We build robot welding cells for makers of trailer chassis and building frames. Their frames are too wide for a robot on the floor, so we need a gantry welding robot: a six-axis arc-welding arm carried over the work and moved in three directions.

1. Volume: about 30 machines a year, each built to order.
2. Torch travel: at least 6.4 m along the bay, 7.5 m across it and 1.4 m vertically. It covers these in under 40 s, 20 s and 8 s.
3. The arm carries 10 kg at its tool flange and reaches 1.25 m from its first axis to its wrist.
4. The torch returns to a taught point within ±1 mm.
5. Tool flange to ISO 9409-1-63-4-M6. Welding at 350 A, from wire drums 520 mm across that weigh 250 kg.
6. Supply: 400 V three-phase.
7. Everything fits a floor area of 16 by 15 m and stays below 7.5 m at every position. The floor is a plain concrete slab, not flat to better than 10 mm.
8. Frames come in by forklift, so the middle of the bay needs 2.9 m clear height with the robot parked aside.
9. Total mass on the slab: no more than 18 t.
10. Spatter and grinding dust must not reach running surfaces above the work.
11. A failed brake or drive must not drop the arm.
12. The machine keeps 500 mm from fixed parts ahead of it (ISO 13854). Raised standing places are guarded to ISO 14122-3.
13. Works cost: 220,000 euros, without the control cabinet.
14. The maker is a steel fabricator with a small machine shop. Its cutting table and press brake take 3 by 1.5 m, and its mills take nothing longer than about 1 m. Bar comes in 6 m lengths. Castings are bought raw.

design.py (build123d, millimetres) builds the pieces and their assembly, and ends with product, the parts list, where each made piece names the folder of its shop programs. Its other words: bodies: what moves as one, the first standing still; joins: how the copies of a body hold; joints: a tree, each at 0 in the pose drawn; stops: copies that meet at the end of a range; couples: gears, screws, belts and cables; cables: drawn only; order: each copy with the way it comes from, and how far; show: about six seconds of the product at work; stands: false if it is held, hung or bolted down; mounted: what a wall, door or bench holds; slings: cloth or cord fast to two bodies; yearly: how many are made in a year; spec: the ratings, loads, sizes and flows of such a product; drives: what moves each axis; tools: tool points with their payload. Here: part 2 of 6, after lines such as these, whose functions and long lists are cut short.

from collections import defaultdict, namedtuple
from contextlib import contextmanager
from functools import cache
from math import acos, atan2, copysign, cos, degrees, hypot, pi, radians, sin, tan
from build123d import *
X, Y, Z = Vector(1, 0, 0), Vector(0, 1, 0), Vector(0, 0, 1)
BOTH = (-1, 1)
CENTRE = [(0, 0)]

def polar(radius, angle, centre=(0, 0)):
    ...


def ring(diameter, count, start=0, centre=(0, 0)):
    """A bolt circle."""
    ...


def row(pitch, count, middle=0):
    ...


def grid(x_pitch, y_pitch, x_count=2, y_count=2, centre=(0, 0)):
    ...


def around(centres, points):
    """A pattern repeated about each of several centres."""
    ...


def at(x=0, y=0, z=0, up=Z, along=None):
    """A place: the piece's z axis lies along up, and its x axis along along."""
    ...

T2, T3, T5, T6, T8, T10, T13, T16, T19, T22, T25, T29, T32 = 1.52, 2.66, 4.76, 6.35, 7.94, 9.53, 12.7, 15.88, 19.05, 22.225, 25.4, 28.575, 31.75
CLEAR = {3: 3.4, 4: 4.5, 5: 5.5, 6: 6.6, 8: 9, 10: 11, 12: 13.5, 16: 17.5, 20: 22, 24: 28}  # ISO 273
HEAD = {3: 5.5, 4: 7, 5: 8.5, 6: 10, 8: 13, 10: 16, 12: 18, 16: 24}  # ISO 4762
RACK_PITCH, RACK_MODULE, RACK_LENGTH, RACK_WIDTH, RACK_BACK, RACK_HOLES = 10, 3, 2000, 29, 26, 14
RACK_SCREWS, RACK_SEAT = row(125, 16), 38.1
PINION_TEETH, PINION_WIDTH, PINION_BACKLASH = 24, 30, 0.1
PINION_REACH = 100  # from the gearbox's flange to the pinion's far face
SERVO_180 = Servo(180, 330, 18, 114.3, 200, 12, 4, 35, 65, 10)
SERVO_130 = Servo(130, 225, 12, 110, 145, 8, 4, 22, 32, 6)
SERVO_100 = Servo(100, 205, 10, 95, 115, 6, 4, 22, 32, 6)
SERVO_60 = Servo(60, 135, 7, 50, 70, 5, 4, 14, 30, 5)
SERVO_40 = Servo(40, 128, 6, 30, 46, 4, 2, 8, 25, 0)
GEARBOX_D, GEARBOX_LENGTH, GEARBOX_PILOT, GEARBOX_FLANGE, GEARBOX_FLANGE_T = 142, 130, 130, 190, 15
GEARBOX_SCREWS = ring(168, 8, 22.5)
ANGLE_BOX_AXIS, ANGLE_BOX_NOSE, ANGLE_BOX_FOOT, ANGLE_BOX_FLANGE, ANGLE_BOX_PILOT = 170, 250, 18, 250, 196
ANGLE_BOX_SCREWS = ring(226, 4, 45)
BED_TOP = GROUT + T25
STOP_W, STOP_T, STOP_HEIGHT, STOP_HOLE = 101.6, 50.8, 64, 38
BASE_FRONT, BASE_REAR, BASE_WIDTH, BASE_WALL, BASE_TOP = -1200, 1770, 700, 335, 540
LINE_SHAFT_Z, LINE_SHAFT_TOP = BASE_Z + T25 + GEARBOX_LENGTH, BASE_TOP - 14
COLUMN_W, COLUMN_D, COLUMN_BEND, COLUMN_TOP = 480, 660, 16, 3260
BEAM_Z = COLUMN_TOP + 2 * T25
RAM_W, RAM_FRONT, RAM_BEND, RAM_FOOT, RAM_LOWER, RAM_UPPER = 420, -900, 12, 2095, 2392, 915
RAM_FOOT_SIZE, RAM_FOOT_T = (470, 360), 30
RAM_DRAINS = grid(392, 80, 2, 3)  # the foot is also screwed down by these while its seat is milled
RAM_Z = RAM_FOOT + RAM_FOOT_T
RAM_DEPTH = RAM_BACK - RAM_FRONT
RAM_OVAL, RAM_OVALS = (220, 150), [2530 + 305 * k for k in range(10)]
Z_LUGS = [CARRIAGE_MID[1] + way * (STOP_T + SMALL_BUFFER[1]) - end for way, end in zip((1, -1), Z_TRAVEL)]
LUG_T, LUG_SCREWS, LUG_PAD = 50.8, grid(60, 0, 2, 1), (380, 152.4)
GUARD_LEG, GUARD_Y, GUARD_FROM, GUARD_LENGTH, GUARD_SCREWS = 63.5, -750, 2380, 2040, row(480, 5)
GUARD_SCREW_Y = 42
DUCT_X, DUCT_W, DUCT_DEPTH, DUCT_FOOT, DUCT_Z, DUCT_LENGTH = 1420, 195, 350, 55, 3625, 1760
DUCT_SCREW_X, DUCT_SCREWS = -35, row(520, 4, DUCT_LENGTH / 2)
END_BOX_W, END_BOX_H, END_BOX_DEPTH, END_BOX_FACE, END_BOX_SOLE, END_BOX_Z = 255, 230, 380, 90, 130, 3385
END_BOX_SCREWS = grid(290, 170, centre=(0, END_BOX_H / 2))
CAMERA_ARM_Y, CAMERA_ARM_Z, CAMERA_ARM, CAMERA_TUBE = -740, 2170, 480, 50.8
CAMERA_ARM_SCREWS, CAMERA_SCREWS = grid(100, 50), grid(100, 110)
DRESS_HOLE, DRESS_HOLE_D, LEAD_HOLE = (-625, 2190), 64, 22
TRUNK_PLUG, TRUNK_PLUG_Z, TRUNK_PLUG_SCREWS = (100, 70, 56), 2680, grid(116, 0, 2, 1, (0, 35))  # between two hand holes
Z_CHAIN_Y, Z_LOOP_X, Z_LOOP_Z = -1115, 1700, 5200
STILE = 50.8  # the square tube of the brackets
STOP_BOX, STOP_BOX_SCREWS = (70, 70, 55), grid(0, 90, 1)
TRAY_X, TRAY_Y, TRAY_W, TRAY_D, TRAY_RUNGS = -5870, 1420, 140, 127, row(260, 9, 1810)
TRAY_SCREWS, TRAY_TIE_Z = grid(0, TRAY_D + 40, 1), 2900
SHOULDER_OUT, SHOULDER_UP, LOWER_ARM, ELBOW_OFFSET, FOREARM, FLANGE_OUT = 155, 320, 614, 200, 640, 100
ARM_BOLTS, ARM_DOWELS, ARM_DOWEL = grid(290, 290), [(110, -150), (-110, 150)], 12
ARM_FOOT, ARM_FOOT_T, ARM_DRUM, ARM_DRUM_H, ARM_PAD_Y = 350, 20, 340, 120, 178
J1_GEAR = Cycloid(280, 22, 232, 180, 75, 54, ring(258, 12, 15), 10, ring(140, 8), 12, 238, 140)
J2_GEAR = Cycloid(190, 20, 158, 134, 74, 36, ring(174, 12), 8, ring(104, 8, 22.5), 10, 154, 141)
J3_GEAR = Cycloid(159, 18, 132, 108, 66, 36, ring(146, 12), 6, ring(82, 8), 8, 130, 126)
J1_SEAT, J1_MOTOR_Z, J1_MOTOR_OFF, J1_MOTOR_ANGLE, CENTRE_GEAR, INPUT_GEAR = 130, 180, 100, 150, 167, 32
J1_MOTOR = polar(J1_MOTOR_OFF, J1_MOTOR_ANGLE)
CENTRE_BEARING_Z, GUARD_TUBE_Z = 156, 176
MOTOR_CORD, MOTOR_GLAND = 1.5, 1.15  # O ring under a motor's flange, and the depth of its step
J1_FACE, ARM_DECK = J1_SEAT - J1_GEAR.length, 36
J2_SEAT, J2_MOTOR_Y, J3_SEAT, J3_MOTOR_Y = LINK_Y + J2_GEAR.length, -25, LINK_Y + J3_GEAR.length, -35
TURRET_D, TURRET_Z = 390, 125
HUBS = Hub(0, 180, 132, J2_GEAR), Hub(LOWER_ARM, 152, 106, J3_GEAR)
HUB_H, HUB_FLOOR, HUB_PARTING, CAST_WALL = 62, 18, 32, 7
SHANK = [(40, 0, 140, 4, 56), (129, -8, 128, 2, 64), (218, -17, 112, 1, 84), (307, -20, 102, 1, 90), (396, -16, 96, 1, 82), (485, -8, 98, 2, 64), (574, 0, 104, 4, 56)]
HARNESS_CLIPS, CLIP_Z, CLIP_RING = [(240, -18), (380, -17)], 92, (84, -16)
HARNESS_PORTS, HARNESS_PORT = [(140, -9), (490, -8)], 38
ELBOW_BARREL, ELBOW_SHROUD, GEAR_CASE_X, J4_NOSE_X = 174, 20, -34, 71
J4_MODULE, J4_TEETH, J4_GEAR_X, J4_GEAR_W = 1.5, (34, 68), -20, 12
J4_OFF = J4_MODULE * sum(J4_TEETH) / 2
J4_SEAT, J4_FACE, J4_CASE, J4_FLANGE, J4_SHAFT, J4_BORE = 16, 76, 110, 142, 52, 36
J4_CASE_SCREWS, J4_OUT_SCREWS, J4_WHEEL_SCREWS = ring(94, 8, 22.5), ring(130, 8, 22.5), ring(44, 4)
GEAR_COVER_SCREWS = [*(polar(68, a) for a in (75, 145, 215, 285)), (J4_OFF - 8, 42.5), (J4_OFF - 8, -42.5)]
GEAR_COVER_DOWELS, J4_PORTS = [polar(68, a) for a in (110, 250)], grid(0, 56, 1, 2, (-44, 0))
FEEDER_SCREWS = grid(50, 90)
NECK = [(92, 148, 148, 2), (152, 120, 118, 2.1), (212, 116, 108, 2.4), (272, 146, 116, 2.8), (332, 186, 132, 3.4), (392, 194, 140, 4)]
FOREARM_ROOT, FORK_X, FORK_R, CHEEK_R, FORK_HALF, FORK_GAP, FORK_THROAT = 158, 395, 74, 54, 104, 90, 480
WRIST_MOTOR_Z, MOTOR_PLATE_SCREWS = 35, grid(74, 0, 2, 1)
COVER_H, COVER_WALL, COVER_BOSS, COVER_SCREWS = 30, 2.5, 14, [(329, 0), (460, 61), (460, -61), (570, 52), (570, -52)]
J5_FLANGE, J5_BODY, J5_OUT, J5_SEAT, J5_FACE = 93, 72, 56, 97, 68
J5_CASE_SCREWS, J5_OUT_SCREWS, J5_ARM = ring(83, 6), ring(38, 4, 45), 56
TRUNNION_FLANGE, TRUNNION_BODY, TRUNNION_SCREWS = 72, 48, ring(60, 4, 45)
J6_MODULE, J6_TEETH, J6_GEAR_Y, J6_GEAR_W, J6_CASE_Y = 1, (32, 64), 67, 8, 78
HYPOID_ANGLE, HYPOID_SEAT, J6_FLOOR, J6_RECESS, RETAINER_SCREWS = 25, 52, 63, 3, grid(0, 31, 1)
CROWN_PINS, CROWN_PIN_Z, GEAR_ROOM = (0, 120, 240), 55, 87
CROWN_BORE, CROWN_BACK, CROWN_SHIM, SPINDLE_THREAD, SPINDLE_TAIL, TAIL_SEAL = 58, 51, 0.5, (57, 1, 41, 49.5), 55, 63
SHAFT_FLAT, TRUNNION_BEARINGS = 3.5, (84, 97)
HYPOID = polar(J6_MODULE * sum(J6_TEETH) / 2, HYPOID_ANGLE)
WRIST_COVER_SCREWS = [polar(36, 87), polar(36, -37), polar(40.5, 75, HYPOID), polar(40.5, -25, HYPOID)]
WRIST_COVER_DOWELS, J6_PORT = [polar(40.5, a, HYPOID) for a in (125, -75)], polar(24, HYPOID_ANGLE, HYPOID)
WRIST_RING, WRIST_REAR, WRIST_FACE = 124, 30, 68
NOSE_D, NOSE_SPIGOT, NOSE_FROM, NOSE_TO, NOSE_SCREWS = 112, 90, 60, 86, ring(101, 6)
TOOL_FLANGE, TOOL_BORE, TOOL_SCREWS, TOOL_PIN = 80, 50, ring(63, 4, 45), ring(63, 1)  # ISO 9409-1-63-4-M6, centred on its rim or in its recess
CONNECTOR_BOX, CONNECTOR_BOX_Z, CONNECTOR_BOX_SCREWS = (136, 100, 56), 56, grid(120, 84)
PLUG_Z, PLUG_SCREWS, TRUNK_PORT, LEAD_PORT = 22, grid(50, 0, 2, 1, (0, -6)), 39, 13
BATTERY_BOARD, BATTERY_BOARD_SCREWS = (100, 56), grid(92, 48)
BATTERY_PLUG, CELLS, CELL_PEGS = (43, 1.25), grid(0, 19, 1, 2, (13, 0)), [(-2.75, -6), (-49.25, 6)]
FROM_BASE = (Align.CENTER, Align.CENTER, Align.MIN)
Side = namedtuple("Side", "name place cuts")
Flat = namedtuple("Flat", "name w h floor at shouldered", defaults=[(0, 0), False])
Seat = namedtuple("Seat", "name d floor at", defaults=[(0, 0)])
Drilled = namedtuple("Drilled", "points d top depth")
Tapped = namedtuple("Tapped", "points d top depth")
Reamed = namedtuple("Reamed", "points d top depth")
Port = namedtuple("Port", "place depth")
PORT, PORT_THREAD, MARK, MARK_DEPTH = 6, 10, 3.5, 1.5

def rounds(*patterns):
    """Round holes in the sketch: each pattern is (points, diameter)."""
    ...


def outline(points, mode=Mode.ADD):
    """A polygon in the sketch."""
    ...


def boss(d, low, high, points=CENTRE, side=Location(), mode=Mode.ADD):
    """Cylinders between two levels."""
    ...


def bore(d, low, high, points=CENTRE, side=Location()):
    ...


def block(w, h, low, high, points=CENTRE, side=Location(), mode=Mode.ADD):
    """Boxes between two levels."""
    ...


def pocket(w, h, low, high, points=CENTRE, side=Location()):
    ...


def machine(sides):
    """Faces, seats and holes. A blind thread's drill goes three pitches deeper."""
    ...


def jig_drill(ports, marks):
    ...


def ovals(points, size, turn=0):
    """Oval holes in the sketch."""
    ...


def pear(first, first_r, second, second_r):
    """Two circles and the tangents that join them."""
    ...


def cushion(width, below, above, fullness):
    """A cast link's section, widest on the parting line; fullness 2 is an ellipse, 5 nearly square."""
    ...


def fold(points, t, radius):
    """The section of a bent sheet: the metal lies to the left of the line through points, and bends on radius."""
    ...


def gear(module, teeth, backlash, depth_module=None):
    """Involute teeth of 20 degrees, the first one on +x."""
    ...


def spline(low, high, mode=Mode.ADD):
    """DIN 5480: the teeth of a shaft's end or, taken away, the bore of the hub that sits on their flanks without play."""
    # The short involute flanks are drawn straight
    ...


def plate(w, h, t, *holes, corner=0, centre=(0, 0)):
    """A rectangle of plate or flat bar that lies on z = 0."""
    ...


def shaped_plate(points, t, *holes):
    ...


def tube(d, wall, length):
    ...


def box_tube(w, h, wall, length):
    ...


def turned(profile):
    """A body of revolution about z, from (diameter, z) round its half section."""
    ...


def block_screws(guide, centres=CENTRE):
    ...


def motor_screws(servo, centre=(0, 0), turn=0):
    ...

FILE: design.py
def make_ram_back():
    with BuildPart() as back:
        with BuildSketch():
            Rectangle(RAM_W, RAM_LOWER, align=(Align.CENTER, Align.MIN))
            ovals([(0, z - RAM_Z) for z in RAM_OVALS[:3]], RAM_OVAL)
            rounds((around([(0, z - RAM_Z) for z in Z_LUGS], LUG_SCREWS), CLEAR[12]), (around([(0, TRUNK_PLUG_Z - RAM_Z)], TRUNK_PLUG_SCREWS), 5))
        extrude(amount=T10)
    return back.part


def make_upper_ram_back():
    return plate(RAM_W, RAM_UPPER, T10, centre=(0, RAM_UPPER / 2))


RAM_FOOT_CUTS = [Side("arm's seat", at(along=Y), [Flat("seat", RAM_FOOT_SIZE[1] + 10, ARM_FOOT + 20, RAM_FOOT_T, shouldered=True)])]


def ram_foot_blank():
    return plate(*RAM_FOOT_SIZE, T32, (ARM_BOLTS, 16), ([(-y, x) for x, y in ARM_DOWELS], ARM_DOWEL), (RAM_DRAINS, CLEAR[6]), (CENTRE, 170), corner=15)


def make_ram_foot():
    with BuildPart() as foot:
        add(ram_foot_blank())
        machine(RAM_FOOT_CUTS)
    return foot.part


def make_ram_cap():
    return plate(RAM_W, RAM_DEPTH, T8, (CENTRE, 120), corner=12)


def make_ram_lug():
    return plate(STOP_W, STOP_T, LUG_T, (LUG_SCREWS, CLEAR[12]))


def make_lug_pad():
    return plate(*LUG_PAD, T19, (LUG_SCREWS, 12))


def make_rack_guard():
    with BuildPart() as guard:
        extrude(fold([(GUARD_LEG, 0), (0, 0), (0, -GUARD_LEG)], T3, 3), amount=GUARD_LENGTH)
        bore(CLEAR[8], 0, T3, [(-GUARD_SCREW_Y, GUARD_LENGTH / 2 + z) for z in GUARD_SCREWS], at(up=X))
    return guard.part


def make_chain_duct():
    with BuildPart() as duct:
        extrude(fold([(DUCT_W, 40 - DUCT_DEPTH), (DUCT_W, -DUCT_DEPTH), (0, -DUCT_DEPTH), (0, 0), (-DUCT_FOOT, 0)], T3, 3), amount=DUCT_LENGTH)
        bore(CLEAR[8], 0, T3, [(DUCT_SCREW_X, z) for z in DUCT_SCREWS], at(up=-Y))
    return duct.part


END_BOX = [(T5, 0), (END_BOX_SOLE, 0), (END_BOX_DEPTH, END_BOX_H - END_BOX_FACE), (END_BOX_DEPTH, END_BOX_H), (T5, END_BOX_H)]


def make_end_box_wrap():
    with BuildPart() as wrap:
        extrude(fold(END_BOX[:4], T3, 3), amount=END_BOX_W / 2 - T3, both=True)
    return wrap.part


def make_end_box_top():
    with BuildPart() as top:
        with BuildSketch():
            with Locations((T5, 0)):
                Rectangle(END_BOX_DEPTH - T5 - T3, END_BOX_W - 2 * T3, align=(Align.MIN, Align.CENTER))
            with Locations((RAM_FRONT - Z_CHAIN_Y, 0)):
                RectangleRounded(150, 48, 8, mode=Mode.SUBTRACT)
        extrude(amount=T3)
    return top.part


def make_end_box_side():
    return shaped_plate(END_BOX, T3)


def make_end_box_flange():
    with BuildPart() as flange:
        with BuildSketch():
            with Locations((0, END_BOX_H / 2)):
                RectangleRounded(END_BOX_W + 65, END_BOX_H + 16, 6)
                RectangleRounded(END_BOX_W - 30, END_BOX_H - 30, 15, mode=Mode.SUBTRACT)
            rounds((END_BOX_SCREWS, CLEAR[8]))
        extrude(amount=T5)
    return flange.part


def make_camera_arm():
    return box_tube(CAMERA_TUBE, CAMERA_TUBE, 3, CAMERA_ARM)


def make_camera_arm_foot():
    return plate(130, 80, T8, (CAMERA_ARM_SCREWS, CLEAR[8]), (CENTRE, LEAD_HOLE), corner=6)


def make_camera_plate():
    return plate(130, 140, T8, (CAMERA_SCREWS, CLEAR[6]), corner=6)


# ======== Cable tray and stop boxes ========

STILE_Z = BASE_TOP + T8


def make_stop_box_plate():
    return plate(120, STILE, T8, ([(y, x) for x, y in STOP_BOX_SCREWS], 5))


def make_tray_side():
    with BuildPart() as side:
        with BuildSketch():
            Rectangle(TRAY_D, T25, align=(Align.CENTER, Align.MIN))
            with Locations((0, T5)):
                Rectangle(TRAY_D - 2 * T5, T25, align=(Align.CENTER, Align.MIN), mode=Mode.SUBTRACT)
        extrude(amount=BEAM_Z - STILE_Z)
    return side.part


def make_tray_rung():
    return plate(TRAY_W - 2 * T5, 38.1, T5)


def make_tray_foot():
    return plate(TRAY_W + 20, TRAY_D + 80, T8, (TRAY_SCREWS, CLEAR[12]), corner=6)


def make_tray_tie():
    """It runs from the column's rear wall along the tray's outer side."""
    return box_tube(STILE, STILE, 3, TRAY_Y + (TRAY_D - COLUMN_D) / 2)


# ======== Arm castings: each is its outer body with stock, less its cored room, less what the mill cuts ========

ARM_BASE_CUTS = [
    Side("foot", at(up=-Z), [
        Flat("mounting face", ARM_FOOT + 10, ARM_FOOT + 20, 0),
        Seat("seat of the carrier screws", 170, -ARM_DECK),
        Drilled(ARM_BOLTS, CLEAR[16], 0, ARM_FOOT_T + 4),
        Reamed([(x, -y) for x, y in ARM_DOWELS], ARM_DOWEL, 0, ARM_FOOT_T + 4)]),
    Side("drum", Location(), [
        Seat("carrier pilot", J1_GEAR.carrier + 0.1, J1_FACE),
        *[Seat("spot face", 32, ARM_FOOT_T, bolt) for bolt in ARM_BOLTS],
        Drilled(J1_GEAR.out_screws, CLEAR[J1_GEAR.out_m], J1_FACE, J1_FACE - ARM_DECK + 1)]),
    Side("connector pad", at(z=CONNECTOR_BOX_Z, up=-Y), [
        Flat("pad", 150, 130, ARM_PAD_Y),
        Drilled([(s * x, PLUG_Z - CONNECTOR_BOX_Z) for s in BOTH for x in (TRUNK_PORT, LEAD_PORT)], 23, ARM_PAD_Y, 46),
        Tapped(CONNECTOR_BOX_SCREWS + PLUG_SCREWS, 4, ARM_PAD_Y, 10)]),
]
ARM_BASE_JIG = [], [at(ARM_DRUM / 2 - 3.3, 0, ARM_DRUM_H - 10, X)]


@cache
def arm_base_body():
    with BuildPart() as body:
        with BuildSketch(Plane.XY.offset(-3)):
            RectangleRounded(ARM_FOOT, ARM_FOOT, 30)
        extrude(amount=ARM_FOOT_T + 5, taper=2)
        add(turned([(0, 0), (ARM_DRUM + 4, 0), (ARM_DRUM + 3, 26), (ARM_DRUM - 2, 32), (ARM_DRUM - 7, ARM_DRUM_H - 3), (ARM_DRUM - 13, ARM_DRUM_H), (0, ARM_DRUM_H)]))
        with BuildSketch(Plane.XY.offset(-3)):
            with Locations((0, 25 - ARM_PAD_Y)):
                RectangleRounded(146, 61, 4)
        extrude(amount=114, taper=1.5)
        with BuildSketch(Plane.XZ) as hollow:
            outline([(0, -3), (150, -3), (148, ARM_DECK - 2), (36, ARM_DECK - 2), (38, J1_FACE + 3), (149, J1_FACE + 3), (153, ARM_DRUM_H), (0, ARM_DRUM_H)])
            fillet(hollow.vertices().filter_by_position(Axis.X, 147, 149.5), 8)
        revolve(axis=Axis.Z, mode=Mode.SUBTRACT)
    return body.part


def make_arm_base():
    with BuildPart() as base:
        add(arm_base_body())
        machine(ARM_BASE_CUTS)
        jig_drill(*ARM_BASE_JIG)
    return base.part


SHOULDER = Pos(SHOULDER_OUT, 0, SHOULDER_UP)
TURRET_CUTS = [
    Side("swivel face", at(up=-Z), [
        Flat("datum face", 480, TURRET_D + 10, -TURRET_Z, (40, 0)),
        Seat("J1 reducer pilot", J1_GEAR.flange, -J1_SEAT),
        Seat("centre gear's bearing seat", 89.98, -CENTRE_BEARING_Z - 10),
        Seat("relief for its inner ring", 82, -CENTRE_BEARING_Z - 11),
        Seat("way of the guard tube", J1_GEAR.bore + 10, 3 - GUARD_TUBE_Z),
        Tapped(J1_GEAR.case_screws, J1_GEAR.case_m, -J1_SEAT, 15)]),
    Side("J1 motor boss", Location(), [
        Seat("motor face", 174, J1_MOTOR_Z, J1_MOTOR),
        Seat("motor pilot", SERVO_130.pilot, J1_MOTOR_Z - 6, J1_MOTOR),
        Seat("O ring step", SERVO_130.pilot + 4, J1_MOTOR_Z - MOTOR_GLAND, J1_MOTOR),
        Seat("input gear way", INPUT_GEAR + 4, J1_SEAT - 1, J1_MOTOR),
        Tapped(motor_screws(SERVO_130, J1_MOTOR, J1_MOTOR_ANGLE), 8, J1_MOTOR_Z, 16)]),
    Side("J2 reducer side", SHOULDER * at(up=-Y), [
        Seat("J2 reducer pilot", J2_GEAR.flange, -J2_SEAT),
        Seat("motor pilot", SERVO_130.pilot, -J2_MOTOR_Y - 8),
        Tapped(J2_GEAR.case_screws, J2_GEAR.case_m, -J2_SEAT, 18)]),
    Side("J2 motor side", SHOULDER * at(up=Y), [
        Seat("motor face", 174, J2_MOTOR_Y),
        Seat("O ring step", SERVO_130.pilot + 4, J2_MOTOR_Y - MOTOR_GLAND),
        Tapped(motor_screws(SERVO_130), 8, J2_MOTOR_Y, 16)]),
]
# J1's inlet and outlet in the floor, and J2's inlet in the crown; the outlets of J2 and J3 lie in the carriers, under the hub covers
TURRET_JIG = ([*(Port(Pos(*polar(68, a), 172), 18) for a in (30, 265)), Port(SHOULDER * Rot(0, 15, 0) * Pos(0, -40, 104), 52)],
              [at(TURRET_D / 2 - 0.5, 0, TURRET_Z + 10, X), SHOULDER * at(104, J2_SEAT + 3, 0, X)])


@cache
def turret_body():
    r, low, top = TURRET_D / 2, TURRET_Z - 3, SHOULDER_UP + 104
    with BuildPart() as bowl:
        with BuildSketch(Plane.XZ):
            with BuildLine():
                ThreePointArc((r, low), (r - 6, 185), (r - 22, 250))
                Polyline((r - 22, 250), (162, 250), (158, 166), (148, 156), (112, 156), (96, 172), (31, 172), (30, 156), (86, 156), (88, low), (r, low))
            make_face()
        revolve(axis=Axis.Z)
        # The rim sweeps up from the sides and the rear to the shoulder plate
        with BuildSketch(Plane.YZ):
            with BuildLine():
                Spline((-200, 168), (-125, 182), (-40, 229), (70, 222), (140, 200), (200, 168))
                Polyline((200, 168), (200, 260), (-200, 260), (-200, 168))
            make_face()
        extrude(amount=200, both=True, mode=Mode.SUBTRACT)
        with BuildSketch(Plane.XZ):
            with BuildLine():
                ThreePointArc((0, 170), (70, 188), (130, 240))
                Polyline((130, 240), (130, 260), (-200, 260), (-200, 170), (0, 170))
            make_face()
        extrude(amount=200, both=True, mode=Mode.SUBTRACT)
    with BuildPart() as body:
        with BuildSketch(Plane.XZ):
            with BuildLine():
                crown = ThreePointArc(*(polar(104, a, (SHOULDER_OUT, SHOULDER_UP)) for a in (2, 90, 177)))
                Polyline(crown @ 1, (41, low), (266, low), crown @ 0)
            make_face()
        extrude(amount=100)
        with BuildSketch(Plane.YZ):
            outline([(J2_SEAT - 10, low), (J2_MOTOR_Y + 8, low), (J2_MOTOR_Y + 2, top + 1), (J2_SEAT - 4, top + 1)])
        extrude(amount=300, mode=Mode.INTERSECT)
        with Locations(Pos(*J1_MOTOR, 150)):
            Cone(86, 84, J1_MOTOR_Z + 3 - 150, align=FROM_BASE)
        add(turned([(0, low), (180, low), (176, 158), (0, 158)]), mode=Mode.SUBTRACT)
        add(turned([(0, 150), (64, 150), (68, 190), (0, 190)]), mode=Mode.SUBTRACT)
        add(bowl.part)
    return body.part


def make_turret():
    with BuildPart() as turret:
        add(turret_body())
        machine(TURRET_CUTS)
        jig_drill(*TURRET_JIG)
    return turret.part


def hub_cover_screws(hub, centre=(0, 0)):
    return ring(hub.pocket + 22, 4, 45, centre)


LOWER_ARM_CUTS = [
    Side("outer side", Location(), [
        *[cut for hub in HUBS for cut in (
            Seat("cover face", hub.d + 2, HUB_H, (hub.x, 0)),
            Seat("seat of the carrier screws", hub.pocket, HUB_FLOOR, (hub.x, 0)),
            Tapped(hub_cover_screws(hub, (hub.x, 0)), 5, HUB_H, 10))],
        *[Seat("clip face", 34, CLIP_Z, clip) for clip in HARNESS_CLIPS],
        Tapped(HARNESS_CLIPS, 6, CLIP_Z, 21)]),
    Side("reducer side", at(up=-Z), [cut for hub in HUBS for cut in (
        Seat("carrier pilot", hub.gear.carrier, 0, (hub.x, 0)),
        Drilled(around([(hub.x, 0)], hub.gear.out_screws), CLEAR[hub.gear.out_m], 0, HUB_FLOOR + 3),
        Drilled([(hub.x, 0)], CLEAR[10], 0, HUB_FLOOR + 3))]
        + [Seat("harness port", HARNESS_PORT, -16, (x, -y)) for x, y in HARNESS_PORTS]),
]
LOWER_ARM_JIG = [], [at(hub.x, s * (hub.d / 2 - 1), 10, Y * s) for s, hub in zip(BOTH, HUBS)]


def shank(wall):
    with BuildPart() as body:
        loft([at(x, y, HUB_PARTING, X) * cushion(w - 2 * wall, HUB_PARTING - low - wall, high - HUB_PARTING - wall, 3.2) for x, y, w, low, high in SHANK])
    return body.part


@cache
def lower_arm_body():
    with BuildPart() as body:
        add(shank(0))
        for hub in HUBS:
            with Locations((hub.x, 0)):
                add(turned([(0, -3), (hub.d - 10, -3), (hub.d - 3, 1), (hub.d, HUB_PARTING), (hub.d - 3, HUB_H - 4), (hub.d - 12, HUB_H + 3), (0, HUB_H + 3)]), rotation=(0, 0, 90))
        with Locations(*[(x, y, 72) for x, y in HARNESS_CLIPS]):
            Cone(18, 14, CLIP_Z + 2 - 72, align=FROM_BASE)
    return body.part


@cache
def lower_arm_room():
    with BuildPart() as room:
        add(shank(CAST_WALL))
        for hub in HUBS:
            bore(hub.pocket + 8, -5, HUB_FLOOR + 5, [(hub.x, 0)])
            with Locations((hub.x, 0, HUB_FLOOR + 2)):
                Cone(hub.pocket / 2 - 4, hub.pocket / 2 - 2, HUB_H + 1 - HUB_FLOOR, align=FROM_BASE, rotation=(0, 0, 90))
    return room.part


def make_lower_arm():
    with BuildPart() as arm:
        add(lower_arm_body())
        add(lower_arm_room(), mode=Mode.SUBTRACT)
        machine(LOWER_ARM_CUTS)
        jig_drill(*LOWER_ARM_JIG)
    return arm.part


def make_hub_cover(hub):
    with BuildPart() as cover:
        with BuildSketch():
            Circle(hub.d / 2 - 5)
            rounds((hub_cover_screws(hub), CLEAR[5]))
        extrude(amount=T3)
    return cover.part


def make_pressure_ring(hub):
    """It spreads the full preload of the carrier screws on the casting: the hubs pass 3,000 and 1,480 N m by friction."""
    with BuildPart() as washer:
        with BuildSketch():
            Circle(hub.pocket / 2 - 1)
            rounds((CENTRE, hub.pocket - 54), (hub.gear.out_screws, CLEAR[hub.gear.out_m]))
        extrude(amount=T5)
    return washer.part


ROLL_AXIS = Pos(0, 0, ELBOW_OFFSET)
GEAR_SIDE = ROLL_AXIS * at(up=-X, along=-Y)
ELBOW_CUTS = [
    Side("gear case", GEAR_SIDE, [
        Seat("cover face", 166, -GEAR_CASE_X),
        Seat("cover face", 104, -GEAR_CASE_X, (J4_OFF, 0)),
        Seat("cover face", 140, -GEAR_CASE_X, (J4_OFF / 2, 0)),
        Seat("wheel room", 112, 0),
        Seat("pinion room", 62, 0, (J4_OFF, 0)),
        Drilled(J4_CASE_SCREWS, CLEAR[6], 0, J4_SEAT + 5),
        Reamed(GEAR_COVER_DOWELS, 5, -GEAR_CASE_X, 9),
        Tapped(GEAR_COVER_SCREWS, 5, -GEAR_CASE_X, 12)]),
    Side("roll nose", ROLL_AXIS * at(up=X), [Seat("J4 reducer pilot", J4_CASE, J4_SEAT)]),
    Side("J3 reducer side", at(up=-Y), [
        Seat("rim", ELBOW_BARREL + 2, 5 - J3_SEAT),
        Seat("J3 reducer pilot", J3_GEAR.flange, -J3_SEAT),
        Seat("motor pilot", SERVO_100.pilot, -J3_MOTOR_Y - 5),
        Tapped(J3_GEAR.case_screws, J3_GEAR.case_m, -J3_SEAT, 14)]),
    Side("J3 motor side", at(up=Y), [
        Seat("motor face", 142, J3_MOTOR_Y),
        Seat("O ring step", SERVO_100.pilot + 4, J3_MOTOR_Y - MOTOR_GLAND),
        Tapped(motor_screws(SERVO_100), 6, J3_MOTOR_Y, 13)]),
]
ELBOW_JIG = ([Port(Rot(0, -15, 0) * at(-ELBOW_BARREL / 2, -49, 0, -X), 42)],
             [at(-ELBOW_BARREL / 2, J3_SEAT + 3, 0, -X), ROLL_AXIS * Pos(J4_NOSE_X - 9, 0, 82.7)])


def gear_case_outline(inset=0):
    return pear((0, 0), 80 - inset, (J4_OFF, 0), 48 - inset)


@cache
def elbow_body():
    with BuildPart() as body:
        with Locations(at(up=Y, along=-Z)):
            add(turned([(0, J3_SEAT - 10), (ELBOW_BARREL - 7, J3_SEAT - 10), (ELBOW_BARREL, J3_SEAT - 3), (ELBOW_BARREL, ELBOW_SHROUD - 24),
                        (ELBOW_BARREL - 14, ELBOW_SHROUD), (0, ELBOW_SHROUD + 3)]))
        for s in BOTH:  # draft
            split(bisect_by=Plane((0, J3_SEAT - 9.5), z_dir=polar(1, 90 + 1.5 * s)))
        loft([GEAR_SIDE * Pos(0, 0, level) * gear_case_outline(inset) for level, inset in ((-22, 8), (-14, 1), (0, 0), (3 - GEAR_CASE_X, 1.5))], ruled=True)
        with Locations(ROLL_AXIS * at(up=X, along=Z)):
            add(turned([(0, -12), (158, -12), (169, -6), (170, 0), (165, J4_NOSE_X - 3), (160, J4_NOSE_X), (0, J4_NOSE_X)]))
        # The neck flows from the elbow's barrel into the roll nose
        loft([at(0, y, z, along=-Y) * cushion(w, rear, front, 3.2) for z, y, w, rear, front in ((20, -23, 72, 70, 80), (70, -19, 84, 52, 74), (120, -4, 112, 32, 66), (170, 0, 138, 28, 62))])
    return body.part


@cache
def elbow_room():
    with BuildPart() as room:
        boss(138, J3_MOTOR_Y + 3, ELBOW_SHROUD + 30, side=at(up=Y))
        with Locations(ROLL_AXIS * at(up=X)):
            add(turned([(0, GEAR_CASE_X - 30), (108, GEAR_CASE_X - 30), (108, -2), (58, -2), (58, J4_SEAT + 4), (140, J4_SEAT + 4), (148, J4_SEAT + 8), (148, J4_NOSE_X + 30), (0, J4_NOSE_X + 30)]))
        boss(58, 2, 30 - GEAR_CASE_X, [(J4_OFF, 0)], GEAR_SIDE)
        with BuildSketch(Plane.XY.offset(40)):
            with Locations((8, -13)):
                RectangleRounded(64, 34, 12)
        extrude(amount=68, taper=2)
    return room.part


def make_elbow():
    with BuildPart() as elbow:
        add(elbow_body())
        add(elbow_room(), mode=Mode.SUBTRACT)
        machine(ELBOW_CUTS)
        jig_drill(*ELBOW_JIG)
    return elbow.part


def make_gear_cover():
    with BuildPart() as cover:
        with BuildSketch():
            add(gear_case_outline(1))
            rounds((GEAR_COVER_SCREWS, CLEAR[5]), (motor_screws(SERVO_60, (J4_OFF, 0)), 5), (FEEDER_SCREWS, 6), (J4_PORTS, PORT), (CENTRE, J4_BORE))
        extrude(amount=T10)
        machine(GEAR_COVER_CUTS)
    return cover.part


GEAR_COVER_CUTS = [Side("outside", Location(), [Seat("motor pilot", SERVO_60.pilot, -0.5, (J4_OFF, 0)), Seat("seal seat", 42, T10 - 4), Reamed(GEAR_COVER_DOWELS, 5, T10, T10 + 0.2)])]
BEND_SIDE, TURN_SIDE = at(up=Y), at(up=-Y)  # the cheeks that carry the drives of J5 and J6
WRIST_MOTOR, WRIST_AXIS = (FORK_X, WRIST_MOTOR_Z), (FOREARM, 0)


def cheek_cuts(flange, body, screws):
    return [Flat("cover face", 400, 2 * FORK_R + 10, FORK_HALF, (506, 0)),
            Seat("flange recess", flange + 1, J5_SEAT, WRIST_AXIS),
            Seat("wrist bore", body, FORK_GAP - 3, WRIST_AXIS),
            Seat("motor window", 60, FORK_HALF - 14, WRIST_MOTOR),
            Tapped(around([WRIST_AXIS], screws), 4, J5_SEAT, 9),
            Tapped(COVER_SCREWS + around([WRIST_MOTOR], MOTOR_PLATE_SCREWS), 4, FORK_HALF, 16)]


FOREARM_CUTS = [
    Side("J5 cheek", BEND_SIDE, cheek_cuts(J5_FLANGE, J5_BODY, J5_CASE_SCREWS)),
    Side("J6 cheek", TURN_SIDE, cheek_cuts(TRUNNION_FLANGE, TRUNNION_BODY, TRUNNION_SCREWS)),
    Side("root", at(up=-X), [
        Flat("root face", FOREARM_ROOT + 6, FOREARM_ROOT + 6, 3 - J4_FACE),
        Seat("J4 flange pilot", J4_FLANGE, -J4_FACE),
        Tapped(J4_OUT_SCREWS, 5, -J4_FACE, 12)]),
]
FOREARM_JIG = [], [Pos(J4_FACE + 6, 0, FOREARM_ROOT / 2), at(FOREARM + CHEEK_R, FORK_GAP + 4, 0, X)]


def cheek_outline(inset=0):
    return pear((FORK_X, 0), FORK_R - inset, WRIST_AXIS, CHEEK_R - inset)

def neck(wall):
    with BuildPart() as body:
        loft([at(x, up=X) * cushion(w - 2 * wall, h / 2 - wall, h / 2 - wall, fullness) for x, w, h, fullness in NECK])
    return body.part


@cache
def forearm_body():
    with BuildPart() as body:
        extrude(TURN_SIDE * cheek_outline(), amount=FORK_HALF + 5, both=True)
        with BuildSketch(Plane.YZ):
            outline([(s * (FORK_HALF + stock), s * z) for s in BOTH for stock, z in ((2, -80), (4, 0), (2, 80))])
        extrude(amount=FOREARM + 100, mode=Mode.INTERSECT)
        add(neck(0))
        with Locations(at(up=X)):
            add(turned([(0, J4_FACE - 8), (FOREARM_ROOT, J4_FACE - 5), (FOREARM_ROOT, 98), (FOREARM_ROOT - 8, 103), (0, 106)]))
    return body.part


@cache
def forearm_room():
    with BuildPart() as room:
        add(neck(CAST_WALL))
        bore(160, 0, 108, side=at(up=X))
        boss(100, J4_FACE - 40, 112, side=at(up=X))
        extrude(TURN_SIDE * pear((FORK_X, 0), FORK_R - CAST_WALL, (FORK_THROAT - 50, 0), 42), amount=FORK_HALF - 11, both=True)
        boss(56, FORK_X, FORK_THROAT + 10, side=at(up=X))
        with BuildSketch():
            with Locations((FORK_THROAT, 0)):
                RectangleRounded(260, 2 * FORK_GAP, 30, align=(Align.MIN, Align.CENTER))
        extrude(amount=FORK_R + 10, both=True)
    return room.part


def make_forearm():
    with BuildPart() as forearm:
        add(forearm_body())
        add(forearm_room(), mode=Mode.SUBTRACT)
        machine(FOREARM_CUTS)
        jig_drill(*FOREARM_JIG)
    return forearm.part


def make_belt_cover():
    with BuildPart() as hollow:
        extrude(cheek_outline(COVER_WALL), amount=COVER_H - COVER_WALL)
        fillet(hollow.edges().group_by(Axis.Z)[-1], 14 - COVER_WALL)
        bore(COVER_BOSS, 0, COVER_H, COVER_SCREWS)
    with BuildPart() as cover:
        extrude(cheek_outline(), amount=COVER_H)
        fillet(cover.edges().group_by(Axis.Z)[-1], 14)
        add(hollow.part, mode=Mode.SUBTRACT)
        bore(CLEAR[4], 0, COVER_H, COVER_SCREWS)
        bore(8.5, 12, COVER_H, COVER_SCREWS)
    return cover.part


def make_motor_plate():
    """Its slots tension the belt."""
    with BuildPart() as carrier:
        with BuildSketch():
            SlotOverall(94, 48)
            rounds((CENTRE, SERVO_40.pilot + 0.4), (motor_screws(SERVO_40, turn=90), 4))
            with Locations(*MOTOR_PLATE_SCREWS):
                SlotOverall(8, 4.8, mode=Mode.SUBTRACT)
        extrude(amount=T5)
    return carrier.part


WRIST_CUTS = [
    Side("J6 gear case", TURN_SIDE, [
        Flat("cover face", 140, 120, J6_CASE_Y, (28, 14)),
        Seat("pinion room", 38, J6_GEAR_Y - 2),
        Seat("wheel room", 70, J6_FLOOR, HYPOID),
        Seat("bearing seat", 21.985, HYPOID_SEAT, HYPOID),
        Drilled([HYPOID], 13, HYPOID_SEAT, 24),
        Tapped(around([HYPOID], RETAINER_SCREWS), 3, J6_FLOOR, 6),
        Reamed(WRIST_COVER_DOWELS, 4, J6_CASE_Y, 7),
        Tapped(WRIST_COVER_SCREWS, 4, J6_CASE_Y, 9)]),
    Side("J5 arm", BEND_SIDE, [
        Seat("J5 output pilot", J5_OUT, J5_FACE),
        Drilled(J5_OUT_SCREWS, CLEAR[6], J5_FACE, J5_FACE - J5_ARM + 1)]),
    Side("front", at(up=X), [
        Seat("nose face", NOSE_D + 1, WRIST_FACE),
        Seat("gear room", GEAR_ROOM, WRIST_REAR + 6),
        Seat("nose pilot", NOSE_SPIGOT, NOSE_FROM - T2),
        Seat("seal seat", TAIL_SEAL, WRIST_REAR + 2),
        Seat("cable way", 58, WRIST_REAR - 1),
        Tapped(NOSE_SCREWS, 4, WRIST_FACE, 9)]),
]
WRIST_JIG = [Port(at(47, J5_FACE + 2, 0, Y), 28)], [at(67, J5_FACE - 2, 0, X)]


def wrist_case_outline():
    return pear((0, 0), 35, HYPOID, 46)


@cache
def wrist_body():
    with BuildPart() as body:
        boss(WRIST_RING, WRIST_REAR, WRIST_FACE + 2, side=at(up=X))
        fillet(body.edges().filter_by(GeomType.CIRCLE), 4)
        with BuildSketch(Plane.YZ.offset(WRIST_REAR + 2)):
            RectangleRounded(2 * J5_ARM + 16, 64, 3)
        extrude(amount=30)
        extrude(BEND_SIDE * Pos(0, 0, J5_ARM) * pear((0, 0), 36, (34, 0), 33), amount=J5_FACE + 2 - J5_ARM)
        with BuildSketch(Plane.XZ.offset(58)):
            add(wrist_case_outline())
            add(pear((0, 0), 35, (HYPOID[0] + 10, 0), 36))
            with Locations((HYPOID[0] + 23, HYPOID[1] / 2)):
                Rectangle(46, HYPOID[1])
        extrude(amount=J6_CASE_Y + 2 - 58)
        with BuildSketch(Plane.XZ.offset(47)):  # boss of the hypoid pinion's bearing
            with Locations((HYPOID[0], HYPOID[1] / 2)):
                Rectangle(32, HYPOID[1])
            with Locations(HYPOID):
                SlotOverall(2 * HYPOID[1], 32, rotation=90)
        extrude(amount=12)
    return body.part


def make_wrist():
    with BuildPart() as wrist:
        add(wrist_body())
        machine(WRIST_CUTS)
        jig_drill(*WRIST_JIG)
    return wrist.part


WRIST_COVER_CUTS = [Side("outside", Location(), [Seat("bearing seat", 51.98, T10 - 7), *[Seat("counterbore", 8, T10 - 4.5, screw) for screw in WRIST_COVER_SCREWS],
                                                 Reamed(WRIST_COVER_DOWELS, 4, T10, T10 + 0.5)])]


def make_wrist_cover():
    with BuildPart() as cover:
        with BuildSketch():
            add(wrist_case_outline())
            rounds((WRIST_COVER_SCREWS, CLEAR[4]), ([J6_PORT], PORT), (CENTRE, 47))
        extrude(amount=T10)
        machine(WRIST_COVER_CUTS)
    return cover.part


def make_bearing_retainer():
    with BuildPart() as retainer:
        with BuildSketch():
            SlotOverall(42, 27, rotation=90)
            rounds((CENTRE, 18.5), (RETAINER_SCREWS, CLEAR[3]))
        extrude(amount=T2)
    return retainer.part


def make_spindle_retainer():
    """Between the nose and a step in the wrist, it holds the outer rings against the nose's shoulder."""
    return tube(NOSE_SPIGOT - 0.6, 8, T2)


def make_connector_box():
    w, h, depth = CONNECTOR_BOX
    with BuildPart() as box:
        with BuildSketch():
            RectangleRounded(w, h, 8)
        extrude(amount=depth)
        fillet(box.edges().group_by(Axis.Z)[-1], 3)
        with BuildSketch():
            RectangleRounded(w - 6, h - 6, 5)
            with Locations(*CONNECTOR_BOX_SCREWS):
                RectangleRounded(16, 16, 4, mode=Mode.SUBTRACT)
        extrude(amount=depth - 3, mode=Mode.SUBTRACT)
        bore(CLEAR[4], 0, depth, CONNECTOR_BOX_SCREWS)
        bore(8.5, 12, depth, CONNECTOR_BOX_SCREWS)
        boss(8, depth - 11, depth - 3, BATTERY_BOARD_SCREWS)
        bore(2.3, depth - 11, depth - 2, BATTERY_BOARD_SCREWS)
    return box.part


# ======== Turned pieces of the arm: outside and bore as (diameter, z), both from the low end up ========

def blank_d(module, teeth):
    return module * (teeth + 2)


ROLL_PINION = [(29, -10), (30, -9.5), (30, 0), (blank_d(J4_MODULE, J4_TEETH[0]), 0), (blank_d(J4_MODULE, J4_TEETH[0]), J4_GEAR_W)], [(14, -10), (14, J4_GEAR_W)]
ROLL_WHEEL = [(blank_d(J4_MODULE, J4_TEETH[1]), 0), (blank_d(J4_MODULE, J4_TEETH[1]), J4_GEAR_W)], [(J4_BORE, 0), (J4_BORE, 9), (J4_SHAFT, 9), (J4_SHAFT, 11.5), (J4_SHAFT + 1, J4_GEAR_W)]
TURN_PINION = [(blank_d(J6_MODULE, J6_TEETH[0]), J6_GEAR_Y), (blank_d(J6_MODULE, J6_TEETH[0]), J6_GEAR_Y + J6_GEAR_W), (15, J6_GEAR_Y + J6_GEAR_W), (15, 82), (12, 84)], [(7.99, J6_GEAR_Y), (7.99, 84)]
PINION_SET_SCREW, WHEEL_HUB, WHEEL_SEAT = at(z=78.5, up=X), J6_FLOOR - J6_GEAR_Y, J6_GEAR_W - J6_RECESS
TURN_WHEEL = ([(12, WHEEL_HUB), (12, 0), (blank_d(J6_MODULE, J6_TEETH[1]), 0), (blank_d(J6_MODULE, J6_TEETH[1]), J6_GEAR_W)],
              [(8, WHEEL_HUB), (8, WHEEL_SEAT), (13, WHEEL_SEAT), (13, J6_GEAR_W)])
# The 61808 floats on the trunnion's journal, and the two 608 slide into its bore
TRUNNION = ([(39, 80.5), (39.98, 81), (39.98, 88), (43, 88), (43, 89), (TRUNNION_BODY - 1.05, 89), (TRUNNION_BODY - 0.05, 89.5), (TRUNNION_BODY - 0.05, J5_SEAT), (TRUNNION_FLANGE, J5_SEAT), (TRUNNION_FLANGE, FORK_HALF)],
            [(18, 80.5), (18, 83.9), (22.01, 83.9), (22.01, FORK_HALF - 0.5), (23, FORK_HALF)])
TRUNNION_HOLES = [Side("face", Location(), [Tapped(RETAINER_SCREWS, 3, FORK_HALF, 6)])]
NOSE = ([(NOSE_SPIGOT - 1.05, NOSE_FROM), (NOSE_SPIGOT - 0.05, NOSE_FROM + 0.5), (NOSE_SPIGOT - 0.05, WRIST_FACE), (NOSE_D, WRIST_FACE), (NOSE_D, NOSE_TO - 1), (NOSE_D - 2, NOSE_TO)],
        [(79, NOSE_FROM), (77.98, NOSE_FROM + 0.5), (77.98, NOSE_FROM + 20), (72, NOSE_FROM + 20), (72, NOSE_TO)])
SPINDLE = ([(SPINDLE_TAIL - 1, WRIST_REAR), (SPINDLE_TAIL, WRIST_REAR + 1), (SPINDLE_TAIL, SPINDLE_THREAD[2] - 1), (SPINDLE_THREAD[0], SPINDLE_THREAD[2]), (SPINDLE_THREAD[0], CROWN_BACK + 0.5),
            (CROWN_BORE - 0.01, CROWN_BACK + 1), (CROWN_BORE - 0.01, NOSE_FROM + 0.3), (59, NOSE_FROM + 0.3), (60.01, NOSE_FROM + 0.8), (60.01, NOSE_FROM + 20),
            (65, NOSE_FROM + 20), (65, NOSE_TO + 1), (TOOL_FLANGE - 0.03, NOSE_TO + 1), (TOOL_FLANGE - 0.03, FLANGE_OUT - 0.5), (TOOL_FLANGE - 1, FLANGE_OUT)],
           [(TOOL_BORE, WRIST_REAR), (TOOL_BORE, FLANGE_OUT)])
SPINDLE_HOLES = [Side("flange", Location(), [Tapped(TOOL_SCREWS, 6, FLANGE_OUT, 8.5), Reamed(TOOL_PIN, 6, FLANGE_OUT, 7)])]
SPINDLE_NUT = ([(62, CROWN_BACK - 9), (62, CROWN_BACK)],
               [(SPINDLE_THREAD[0], CROWN_BACK - 9), (SPINDLE_THREAD[0], CROWN_BACK - 2), (SPINDLE_THREAD[0] + 0.6, CROWN_BACK - 2), (SPINDLE_THREAD[0] + 0.6, CROWN_BACK)])
NUT_SPANNER_HOLES = [Rot(0, 0, angle) * at(z=CROWN_BACK - 5.5, up=X) for angle in (0, 180)]
NOSE_JIG, SPINDLE_JIG = (([], [at(0, d / 2, z, Y)]) for d, z in ((NOSE_D, NOSE_TO - 5), (TOOL_FLANGE, NOSE_TO + 5)))


def lathe_body(outside, inside):
    return turned(outside + (inside[::-1] or [(0, outside[-1][1]), (0, outside[0][1])]))


def keyway(shaft, key, low, high):
    """To DIN 6885, on the +x side."""
    pocket(shaft / 2 + 0.45 * key, key, low, high, [(shaft / 4 + 0.225 * key, 0)])


def make_roll_pinion():
    with BuildPart() as pinion:
        extrude(gear(J4_MODULE, J4_TEETH[0], 0.05), amount=J4_GEAR_W, both=True)
        add(lathe_body(*ROLL_PINION), mode=Mode.INTERSECT)
        keyway(SERVO_60.shaft, SERVO_60.key, -10, J4_GEAR_W)
        bore(4, 0, 16, side=at(z=-5, up=-X))
    return pinion.part


def make_roll_wheel():
    with BuildPart() as wheel:
        extrude(gear(J4_MODULE, J4_TEETH[1], 0.05), amount=J4_GEAR_W)
        add(lathe_body(ROLL_WHEEL[1], []), mode=Mode.SUBTRACT)
        bore(CLEAR[3], 0, J4_GEAR_W, J4_WHEEL_SCREWS)
    return wheel.part


def make_turn_pinion():
    with BuildPart() as pinion:
        extrude(Pos(0, 0, J6_GEAR_Y) * gear(J6_MODULE, J6_TEETH[0], 0.05), amount=J6_GEAR_W)
        add(lathe_body(TURN_PINION[0][2:], []))
        add(lathe_body(TURN_PINION[1], []), mode=Mode.SUBTRACT)
        bore(3, 0, 8, side=PINION_SET_SCREW)
    return pinion.part


def make_turn_wheel():
    with BuildPart() as wheel:
        extrude(gear(J6_MODULE, J6_TEETH[1], 0.05), amount=J6_GEAR_W)
        add(lathe_body(TURN_WHEEL[0][:2], []))
        add(lathe_body(TURN_WHEEL[1], []), mode=Mode.SUBTRACT)
        keyway(8, 2, WHEEL_HUB, WHEEL_SEAT)
    return wheel.part


def make_trunnion():
    with BuildPart() as trunnion:
        add(lathe_body(*TRUNNION))
        bore(CLEAR[4], J5_SEAT, FORK_HALF, TRUNNION_SCREWS)
        machine(TRUNNION_HOLES)
    return trunnion.part


def make_wrist_nose():
    """Of steel like the bearings, so that their outer rings stay tight when the wrist is warm."""
    with BuildPart() as nose:
        add(lathe_body(*NOSE))
        bore(CLEAR[4], WRIST_FACE, NOSE_TO, NOSE_SCREWS)
        jig_drill(*NOSE_JIG)
    return nose.part


CROWN_PIN_PLACES = [Rot(0, 0, angle) * at(z=CROWN_PIN_Z, up=Y) for angle in CROWN_PINS]


def make_spindle():
    with BuildPart() as spindle:
        add(lathe_body(*SPINDLE))
        machine(SPINDLE_HOLES)
        jig_drill(*SPINDLE_JIG)
        for place in CROWN_PIN_PLACES:
            bore(3, 0, GEAR_ROOM / 2, side=place)
    return spindle.part


def make_spindle_nut():
    """It clamps hypoid ring, shim and both inner rings against the spindle's shoulder, which preloads the pair."""
    with BuildPart() as nut:
        add(lathe_body(*SPINDLE_NUT))
        for place in NUT_SPANNER_HOLES:
            bore(3.2, 0, GEAR_ROOM / 2, side=place)
    return nut.part


def make_battery_board():
    return plate(*BATTERY_BOARD, 1.6, (BATTERY_BOARD_SCREWS, 3.2), (around(CELLS, CELL_PEGS), 2.65))


# ======== Bought parts, to catalogue sizes ========

SOCKET = {3: 2.5, 4: 3, 5: 4, 6: 5, 8: 6, 10: 8, 12: 10, 16: 14}


def hexagon(across, low, high, mode=Mode.ADD):
    with BuildSketch(Plane.XY.offset(low)) as sketch:
        RegularPolygon(across / 2, 6, major_radius=False)
    extrude(sketch.sketch, amount=high - low, mode=mode)


def make_cap_screw(d, length):
    with BuildPart() as screw:
        boss(d, -length, 0)
        boss(HEAD[d], 0, d)
        hexagon(SOCKET[d], 0.45 * d, d, Mode.SUBTRACT)
    return screw.part


def make_button_screw(d, length):
    head = {3: 5.7, 5: 9.5, 6: 10.5, 8: 14}[d]
    with BuildPart() as screw:
        add(turned([(0, -length), (d, -length), (d, 0), (head, 0), (0.92 * head, 0.22 * d), (0.45 * head, 0.55 * d), (0, 0.55 * d)]))
        hexagon({3: 2, 5: 3, 6: 4, 8: 5}[d], 0.2 * d, d, Mode.SUBTRACT)
    return screw.part


def make_bolt(d, length):
    with BuildPart() as bolt:
        boss(d, -length, 0)
        hexagon(1.5 * d, 0, 0.625 * d)
    return bolt.part


def make_anchor():
    """What stands above the floor; the 170 of stud in the concrete belong to the foundation."""
    with BuildPart() as anchor:
        boss(20, 0, 28)
        boss(CLEAR[20] - 0.1, -BED_TOP, 0)  # the resin fills the hole in the plate
        boss(37, 0, 3)
        hexagon(30, 3, 21)
    return anchor.part


def make_set_screw(d, length):
    with BuildPart() as screw:
        boss(d, -length, 0)
        hexagon(d / 2, -2, 0, Mode.SUBTRACT)
    return screw.part


def make_tapping_screw(d, length):
    return turned([(0, -length), (0.2 * d, -length), (d, 0.8 * d - length), (d, 0), (1.9 * d, 0), (1.9 * d, 0.48 * d), (1.24 * d, 0.83 * d), (0, 0.83 * d)])


def make_dowel(d, length):
    return turned([(0, 0), (0.85 * d, 0), (d, d / 10), (d, length - d / 10), (0.85 * d, length), (0, length)])


def make_ring(inside, outside, width):
    return tube(outside, (outside - inside) / 2, width)


def make_inner_ring(inside, outside, width):
    return make_ring(inside, inside + 0.32 * (outside - inside), width)


def make_outer_ring(inside, outside, width):
    return make_ring(inside + 0.32 * (outside - inside) + 0.06, outside, width)


def make_o_ring(inside, cord=2):
    with BuildPart() as seal:
        Torus((inside + cord) / 2, cord / 2)
    return seal.part


def rail_section(guide, play=0):
    w, h = guide.width / 2 + play, guide.height
    side = [(w, 0), (w, 0.3 * h), (w - 6, 0.42 * h), (w - 6, 0.58 * h), (w, 0.72 * h), (w, 0.9 * h), (w - 4, h + play)]
    return side + [(-y, z) for y, z in side[::-1]]


def make_rail(guide):
    screws = [(x, 0) for x in guide.holes]
    with BuildPart() as rail:
        with BuildSketch(Plane.YZ):
            outline(rail_section(guide))
        extrude(amount=guide.length / 2, both=True)
        bore(CLEAR[guide.screw], 0, guide.height, screws)
        bore(HEAD[guide.screw] + 2, guide.height - guide.sink, guide.height, screws)
    return rail.part


def make_guide_block(guide):
    low = guide.height / 4
    with BuildPart() as runner:
        block(guide.block_l - 40, guide.block_w, low, guide.total)
        block(guide.block_l, guide.block_w - 3, low, guide.total - 2)  # end caps with wipers
        boss(8, 0, guide.block_l / 2 + 8, [(0, guide.total - 14)], at(up=X))  # grease nipple
        with BuildSketch(Plane.YZ):
            outline(rail_section(guide, 0.04))
        extrude(amount=guide.block_l, both=True, mode=Mode.SUBTRACT)
        bore(guide.screw, guide.total - guide.sink, guide.total, block_screws(guide))
    return runner.part


def make_rack():
    m, slope = RACK_MODULE, tan(radians(20))
    root, tip = RACK_PITCH / 4 + 1.25 * m * slope, RACK_PITCH / 4 - m * slope
    teeth = [(x + u, v) for x in row(RACK_PITCH, RACK_LENGTH // RACK_PITCH) for u, v in ((-root, -1.25 * m), (-tip, m), (tip, m), (root, -1.25 * m))]
    end, holes = RACK_LENGTH / 2, [(x, -RACK_HOLES) for x in RACK_SCREWS]
    with BuildPart() as rack:
        with BuildSketch():
            outline([(-end, -RACK_BACK), (-end, -1.25 * m), *teeth, (end, -1.25 * m), (end, -RACK_BACK)])
            rounds((holes, CLEAR[8]))
        extrude(amount=RACK_WIDTH)
        bore(14, RACK_WIDTH - 9, RACK_WIDTH, holes)
    return rack.part


def make_pinion():
    with BuildPart() as pinion:
        extrude(gear(RACK_PITCH / pi, PINION_TEETH, PINION_BACKLASH, RACK_MODULE), amount=PINION_WIDTH)
        spline(0, PINION_WIDTH, Mode.SUBTRACT)
    return pinion.part


def shaft_key(shaft, key, low, high, side=Location()):
    """The key that a bought shaft comes with, on its +x side."""
    block(shaft / 2 + 0.35 * key, key, low, high, [(shaft / 4 + 0.175 * key, 0)], side)


def shaft_flats(low, high):
    """Two flats on an 8 mm shaft, for a pulley's set screws."""
    for side in (Location(), Rot(0, 0, 90)):
        pocket(2, 8, low, high, [(SHAFT_FLAT + 1, 0)], side)


def servo_levels(servo):
    """The rear faces of stator, brake and encoder."""
    return [-round(share * servo.length) for share in (0.62, 0.82, 1)]


def servo_shell(servo, low, high):
    """A length of the motor's frame, its corners relieved for the screws."""
    relief = servo.circle / 2 * cos(pi / 4) - HEAD[servo.screw] / 2 - 1
    with BuildSketch(Plane.XY.offset(low)) as sketch:
        Rectangle(servo.frame, servo.frame)
        with Locations(*grid(2 * relief + servo.frame, 2 * relief + servo.frame)):
            RectangleRounded(servo.frame, servo.frame, HEAD[servo.screw] / 2, mode=Mode.SUBTRACT)
        with Locations(*grid(servo.frame, relief / 2, 2, 3), *grid(relief / 2, 0, 3, 1, (0, -servo.frame / 2))):
            Rectangle(servo.frame / 25, servo.frame / 25, mode=Mode.SUBTRACT)
    extrude(sketch.sketch, amount=high - low)


def power_socket(servo):
    return Vector(0, 0.66 * servo.frame, -0.5 * servo.length)


def encoder_socket(servo):
    return Vector(0, 0.56 * servo.frame, -0.91 * servo.length)


def make_stator(servo):
    rear, socket = servo_levels(servo)[0], power_socket(servo)
    with BuildPart() as stator:
        with BuildSketch():
            Rectangle(servo.frame, servo.frame)
            Circle(servo.circle / 2 + 1.3 * servo.screw, mode=Mode.INTERSECT)
            rounds((motor_screws(servo), CLEAR[servo.screw]))
        extrude(amount=-servo.flange)
        servo_shell(servo, rear, -servo.flange)
        boss(servo.pilot - 0.04, 0, 3)
        boss(0.26 * servo.frame, 0, socket.Y, side=at(z=socket.Z, up=Y))
        bore(0.56 * servo.frame, rear + 8, -servo.flange - 4)
        bore(servo.shaft + 0.06, rear, 3)
    return stator.part


def make_brake(servo):
    front, rear, _ = servo_levels(servo)
    with BuildPart() as brake:
        servo_shell(servo, rear, front - 1)
        boss(0.7 * servo.frame, front - 1, front)
        bore(0.62 * servo.frame, front - 12, front - 4)
        bore(servo.shaft + 1, rear, front)
    return brake.part


def make_encoder(servo):
    (_, front, rear), socket = servo_levels(servo), encoder_socket(servo)
    with BuildPart() as encoder:
        boss(0.72 * servo.frame, rear, front)
        fillet(encoder.edges().group_by(Axis.Z)[0], servo.frame / 30)
        boss(0.17 * servo.frame, 0, socket.Y, side=at(z=socket.Z, up=Y))
        bore(0.5 * servo.frame, front - 14, front)
    return encoder.part


def make_rotor(servo):
    stator, brake, _ = servo_levels(servo)
    with BuildPart() as rotor:
        boss(servo.shaft, brake - 8, servo.reach)
        boss(0.56 * servo.frame - 1, stator + 8.1, -servo.flange - 4.1)  # magnets
        boss(0.62 * servo.frame - 2, stator - 11.7, stator - 4.3)  # brake disc
        boss(0.5 * servo.frame - 4, brake - 10, brake - 8)  # code disc
        if servo.key:
            shaft_key(servo.shaft, servo.key, 14, servo.reach - 2)
            bore(5, servo.reach - 12, servo.reach)
        else:
            shaft_flats(6, servo.reach)
    return rotor.part


def input_hub(servo, outside, low, high):
    """A keyed sleeve on a motor's shaft, in the motor's frame."""
    boss(outside, low, high)
    bore(servo.shaft, low, servo.reach)
    keyway(servo.shaft, servo.key, low, servo.reach)


def make_gearbox_case():
    rear = -GEARBOX_LENGTH
    with BuildPart() as case:
        add(turned([(0, rear + 25), (GEARBOX_D - 16, rear + 25), (GEARBOX_D - 16, rear + 45), (GEARBOX_D, rear + 47), (GEARBOX_D, -GEARBOX_FLANGE_T), (GEARBOX_FLANGE, -GEARBOX_FLANGE_T),
                    (GEARBOX_FLANGE, 0), (GEARBOX_PILOT - 0.05, 0), (GEARBOX_PILOT - 0.05, 11), (GEARBOX_PILOT - 2, 12), (90, 12), (86, 50), (0, 50)]))
        with BuildSketch(Plane.XY.offset(rear)):
            RectangleRounded(SERVO_130.frame, SERVO_130.frame, 12)
        extrude(amount=25)
        add(turned([(0, rear), (SERVO_130.pilot, rear), (SERVO_130.pilot, rear + 5), (40.1, rear + 5), (40.1, -70), (110, -70), (110, -20), (45.1, -20), (45.1, 50), (0, 50)]), mode=Mode.SUBTRACT)
        bore(CLEAR[10], -GEARBOX_FLANGE_T, 0, GEARBOX_SCREWS)
        bore(8, rear, rear + 18, motor_screws(SERVO_130))
    return case.part


def make_gearbox_output():
    seat = PINION_REACH - PINION_WIDTH
    with BuildPart() as output:
        add(turned([(0, -69.9), (108, -69.9), (108, -20.1), (45, -20.1), (45, seat), (0, seat)]))
        spline(seat, PINION_REACH - 1)
        bore(12, PINION_REACH - 25, PINION_REACH)
    return output.part


def make_gearbox_input():
    with BuildPart() as sun:
        input_hub(SERVO_130, 40, 8, GEARBOX_LENGTH - 70.5)
    return sun.part


ANGLE_BOX_MOTOR = at(0, ANGLE_BOX_NOSE, ANGLE_BOX_AXIS, -Y)


def make_angle_box_case():
    with BuildPart() as case:
        add(turned([(0, -8), (ANGLE_BOX_PILOT - 3, -8), (ANGLE_BOX_PILOT - 3, 0), (ANGLE_BOX_FLANGE, 0), (ANGLE_BOX_FLANGE, ANGLE_BOX_FOOT),
                    (160, ANGLE_BOX_FOOT), (160, 240), (144, 248), (0, 248)]))
        boss(110, 0, ANGLE_BOX_NOSE, side=ANGLE_BOX_MOTOR)
        boss(160, 0, 110, side=ANGLE_BOX_MOTOR)
        block(SERVO_180.frame, SERVO_180.frame, 0, 30, side=ANGLE_BOX_MOTOR)
        bore(70.1, -8, 220)
        bore(130, 90, 130)
        bore(55.1, 0, ANGLE_BOX_NOSE, side=ANGLE_BOX_MOTOR)
        bore(80.1, 99.9, 130.1, side=ANGLE_BOX_MOTOR)
        bore(SERVO_180.pilot, 0, 5, side=ANGLE_BOX_MOTOR)
        bore(12, 0, 22, motor_screws(SERVO_180), ANGLE_BOX_MOTOR)
        bore(CLEAR[12], 0, ANGLE_BOX_FOOT, ANGLE_BOX_SCREWS)
    return case.part


def make_angle_box_output():
    """Its origin is the shoulder of the line shaft's upper end."""
    foot = BASE_TOP - LINE_SHAFT_TOP
    with BuildPart() as output:
        input_hub(SERVO_130, 70, 8, foot + 218)
        boss(128, foot + 90.1, foot + 129.9)
    return output.part


def make_angle_box_input():
    with BuildPart() as pinion:
        input_hub(SERVO_180, 55, 8, ANGLE_BOX_NOSE - 36)
        boss(80, 100, 130)
    return pinion.part


def make_line_shaft():
    """A tube between two bellows couplings, with keyed ends; it carries only the motor's torque."""
    length, end = LINE_SHAFT_TOP - LINE_SHAFT_Z, SERVO_130
    with BuildPart() as shaft:
        boss(45, 0, length)
        for side in (at(up=-Z), at(z=length)):
            boss(66, -60, 0, side=side)
            boss(end.shaft, 0, end.reach, side=side)
            shaft_key(end.shaft, end.key, 14, end.reach - 2, side)
    return shaft.part


def make_reducer_case(unit):
    end = unit.length - 6
    with BuildPart() as case:
        add(turned([(unit.carrier + 2, 0), (unit.flange - 1, 0), (unit.flange - 0.05, 0.5), (unit.flange - 0.05, unit.flange_t), (unit.body, unit.flange_t), (unit.body, end),
                    (unit.carrier + 14, end), (unit.carrier + 14, end - 8), (unit.carrier + 0.1, end - 8), (unit.carrier + 0.1, 44), (unit.carrier + 10, 44),
                    (unit.carrier + 10, 24), (unit.carrier + 0.1, 24), (unit.carrier + 0.1, 12), (unit.carrier + 2, 12)]))
        add(make_ring(unit.o_ring - 0.8, unit.o_ring + 4.8, 1.6), mode=Mode.SUBTRACT)
        bore(CLEAR[unit.case_m], 0, unit.flange_t, unit.case_screws)
    return case.part


def make_reducer_carrier(unit):
    """The carrier with its two lobed discs, and the three spur gears on their eccentric shafts."""
    sun = (80 if unit is J1_GEAR else INPUT_GEAR) + 1
    shafts = ring((unit.carrier + sun) / 2, 3, 90)
    with BuildPart() as carrier:
        boss(unit.carrier - 0.04, 12, unit.length)
        chamfer(carrier.edges().group_by(Axis.Z)[-1], 0.5)
        boss(unit.carrier + 8, 24.1, 33.5)
        boss(unit.carrier + 8, 34.5, 43.9)
        boss((unit.carrier - sun) / 2, 3, 10, shafts)
        boss(14, 1, 12, shafts)
        if unit is J1_GEAR:  # a tube keeps the harness off the spinning centre gear
            boss(unit.bore + 4, J1_SEAT - GUARD_TUBE_Z, 12)
            bore(unit.bore, J1_SEAT - GUARD_TUBE_Z, unit.length)
        else:  # the bore's cap has the grease outlet
            bore(unit.bore, 11, unit.length - 8)
            bore(PORT, 11, unit.length)
        bore(unit.out_m, unit.length - 20, unit.length, unit.out_screws)
    return carrier.part


def make_oil_seal(unit):
    return make_ring(unit.carrier, unit.carrier + 14, 8)
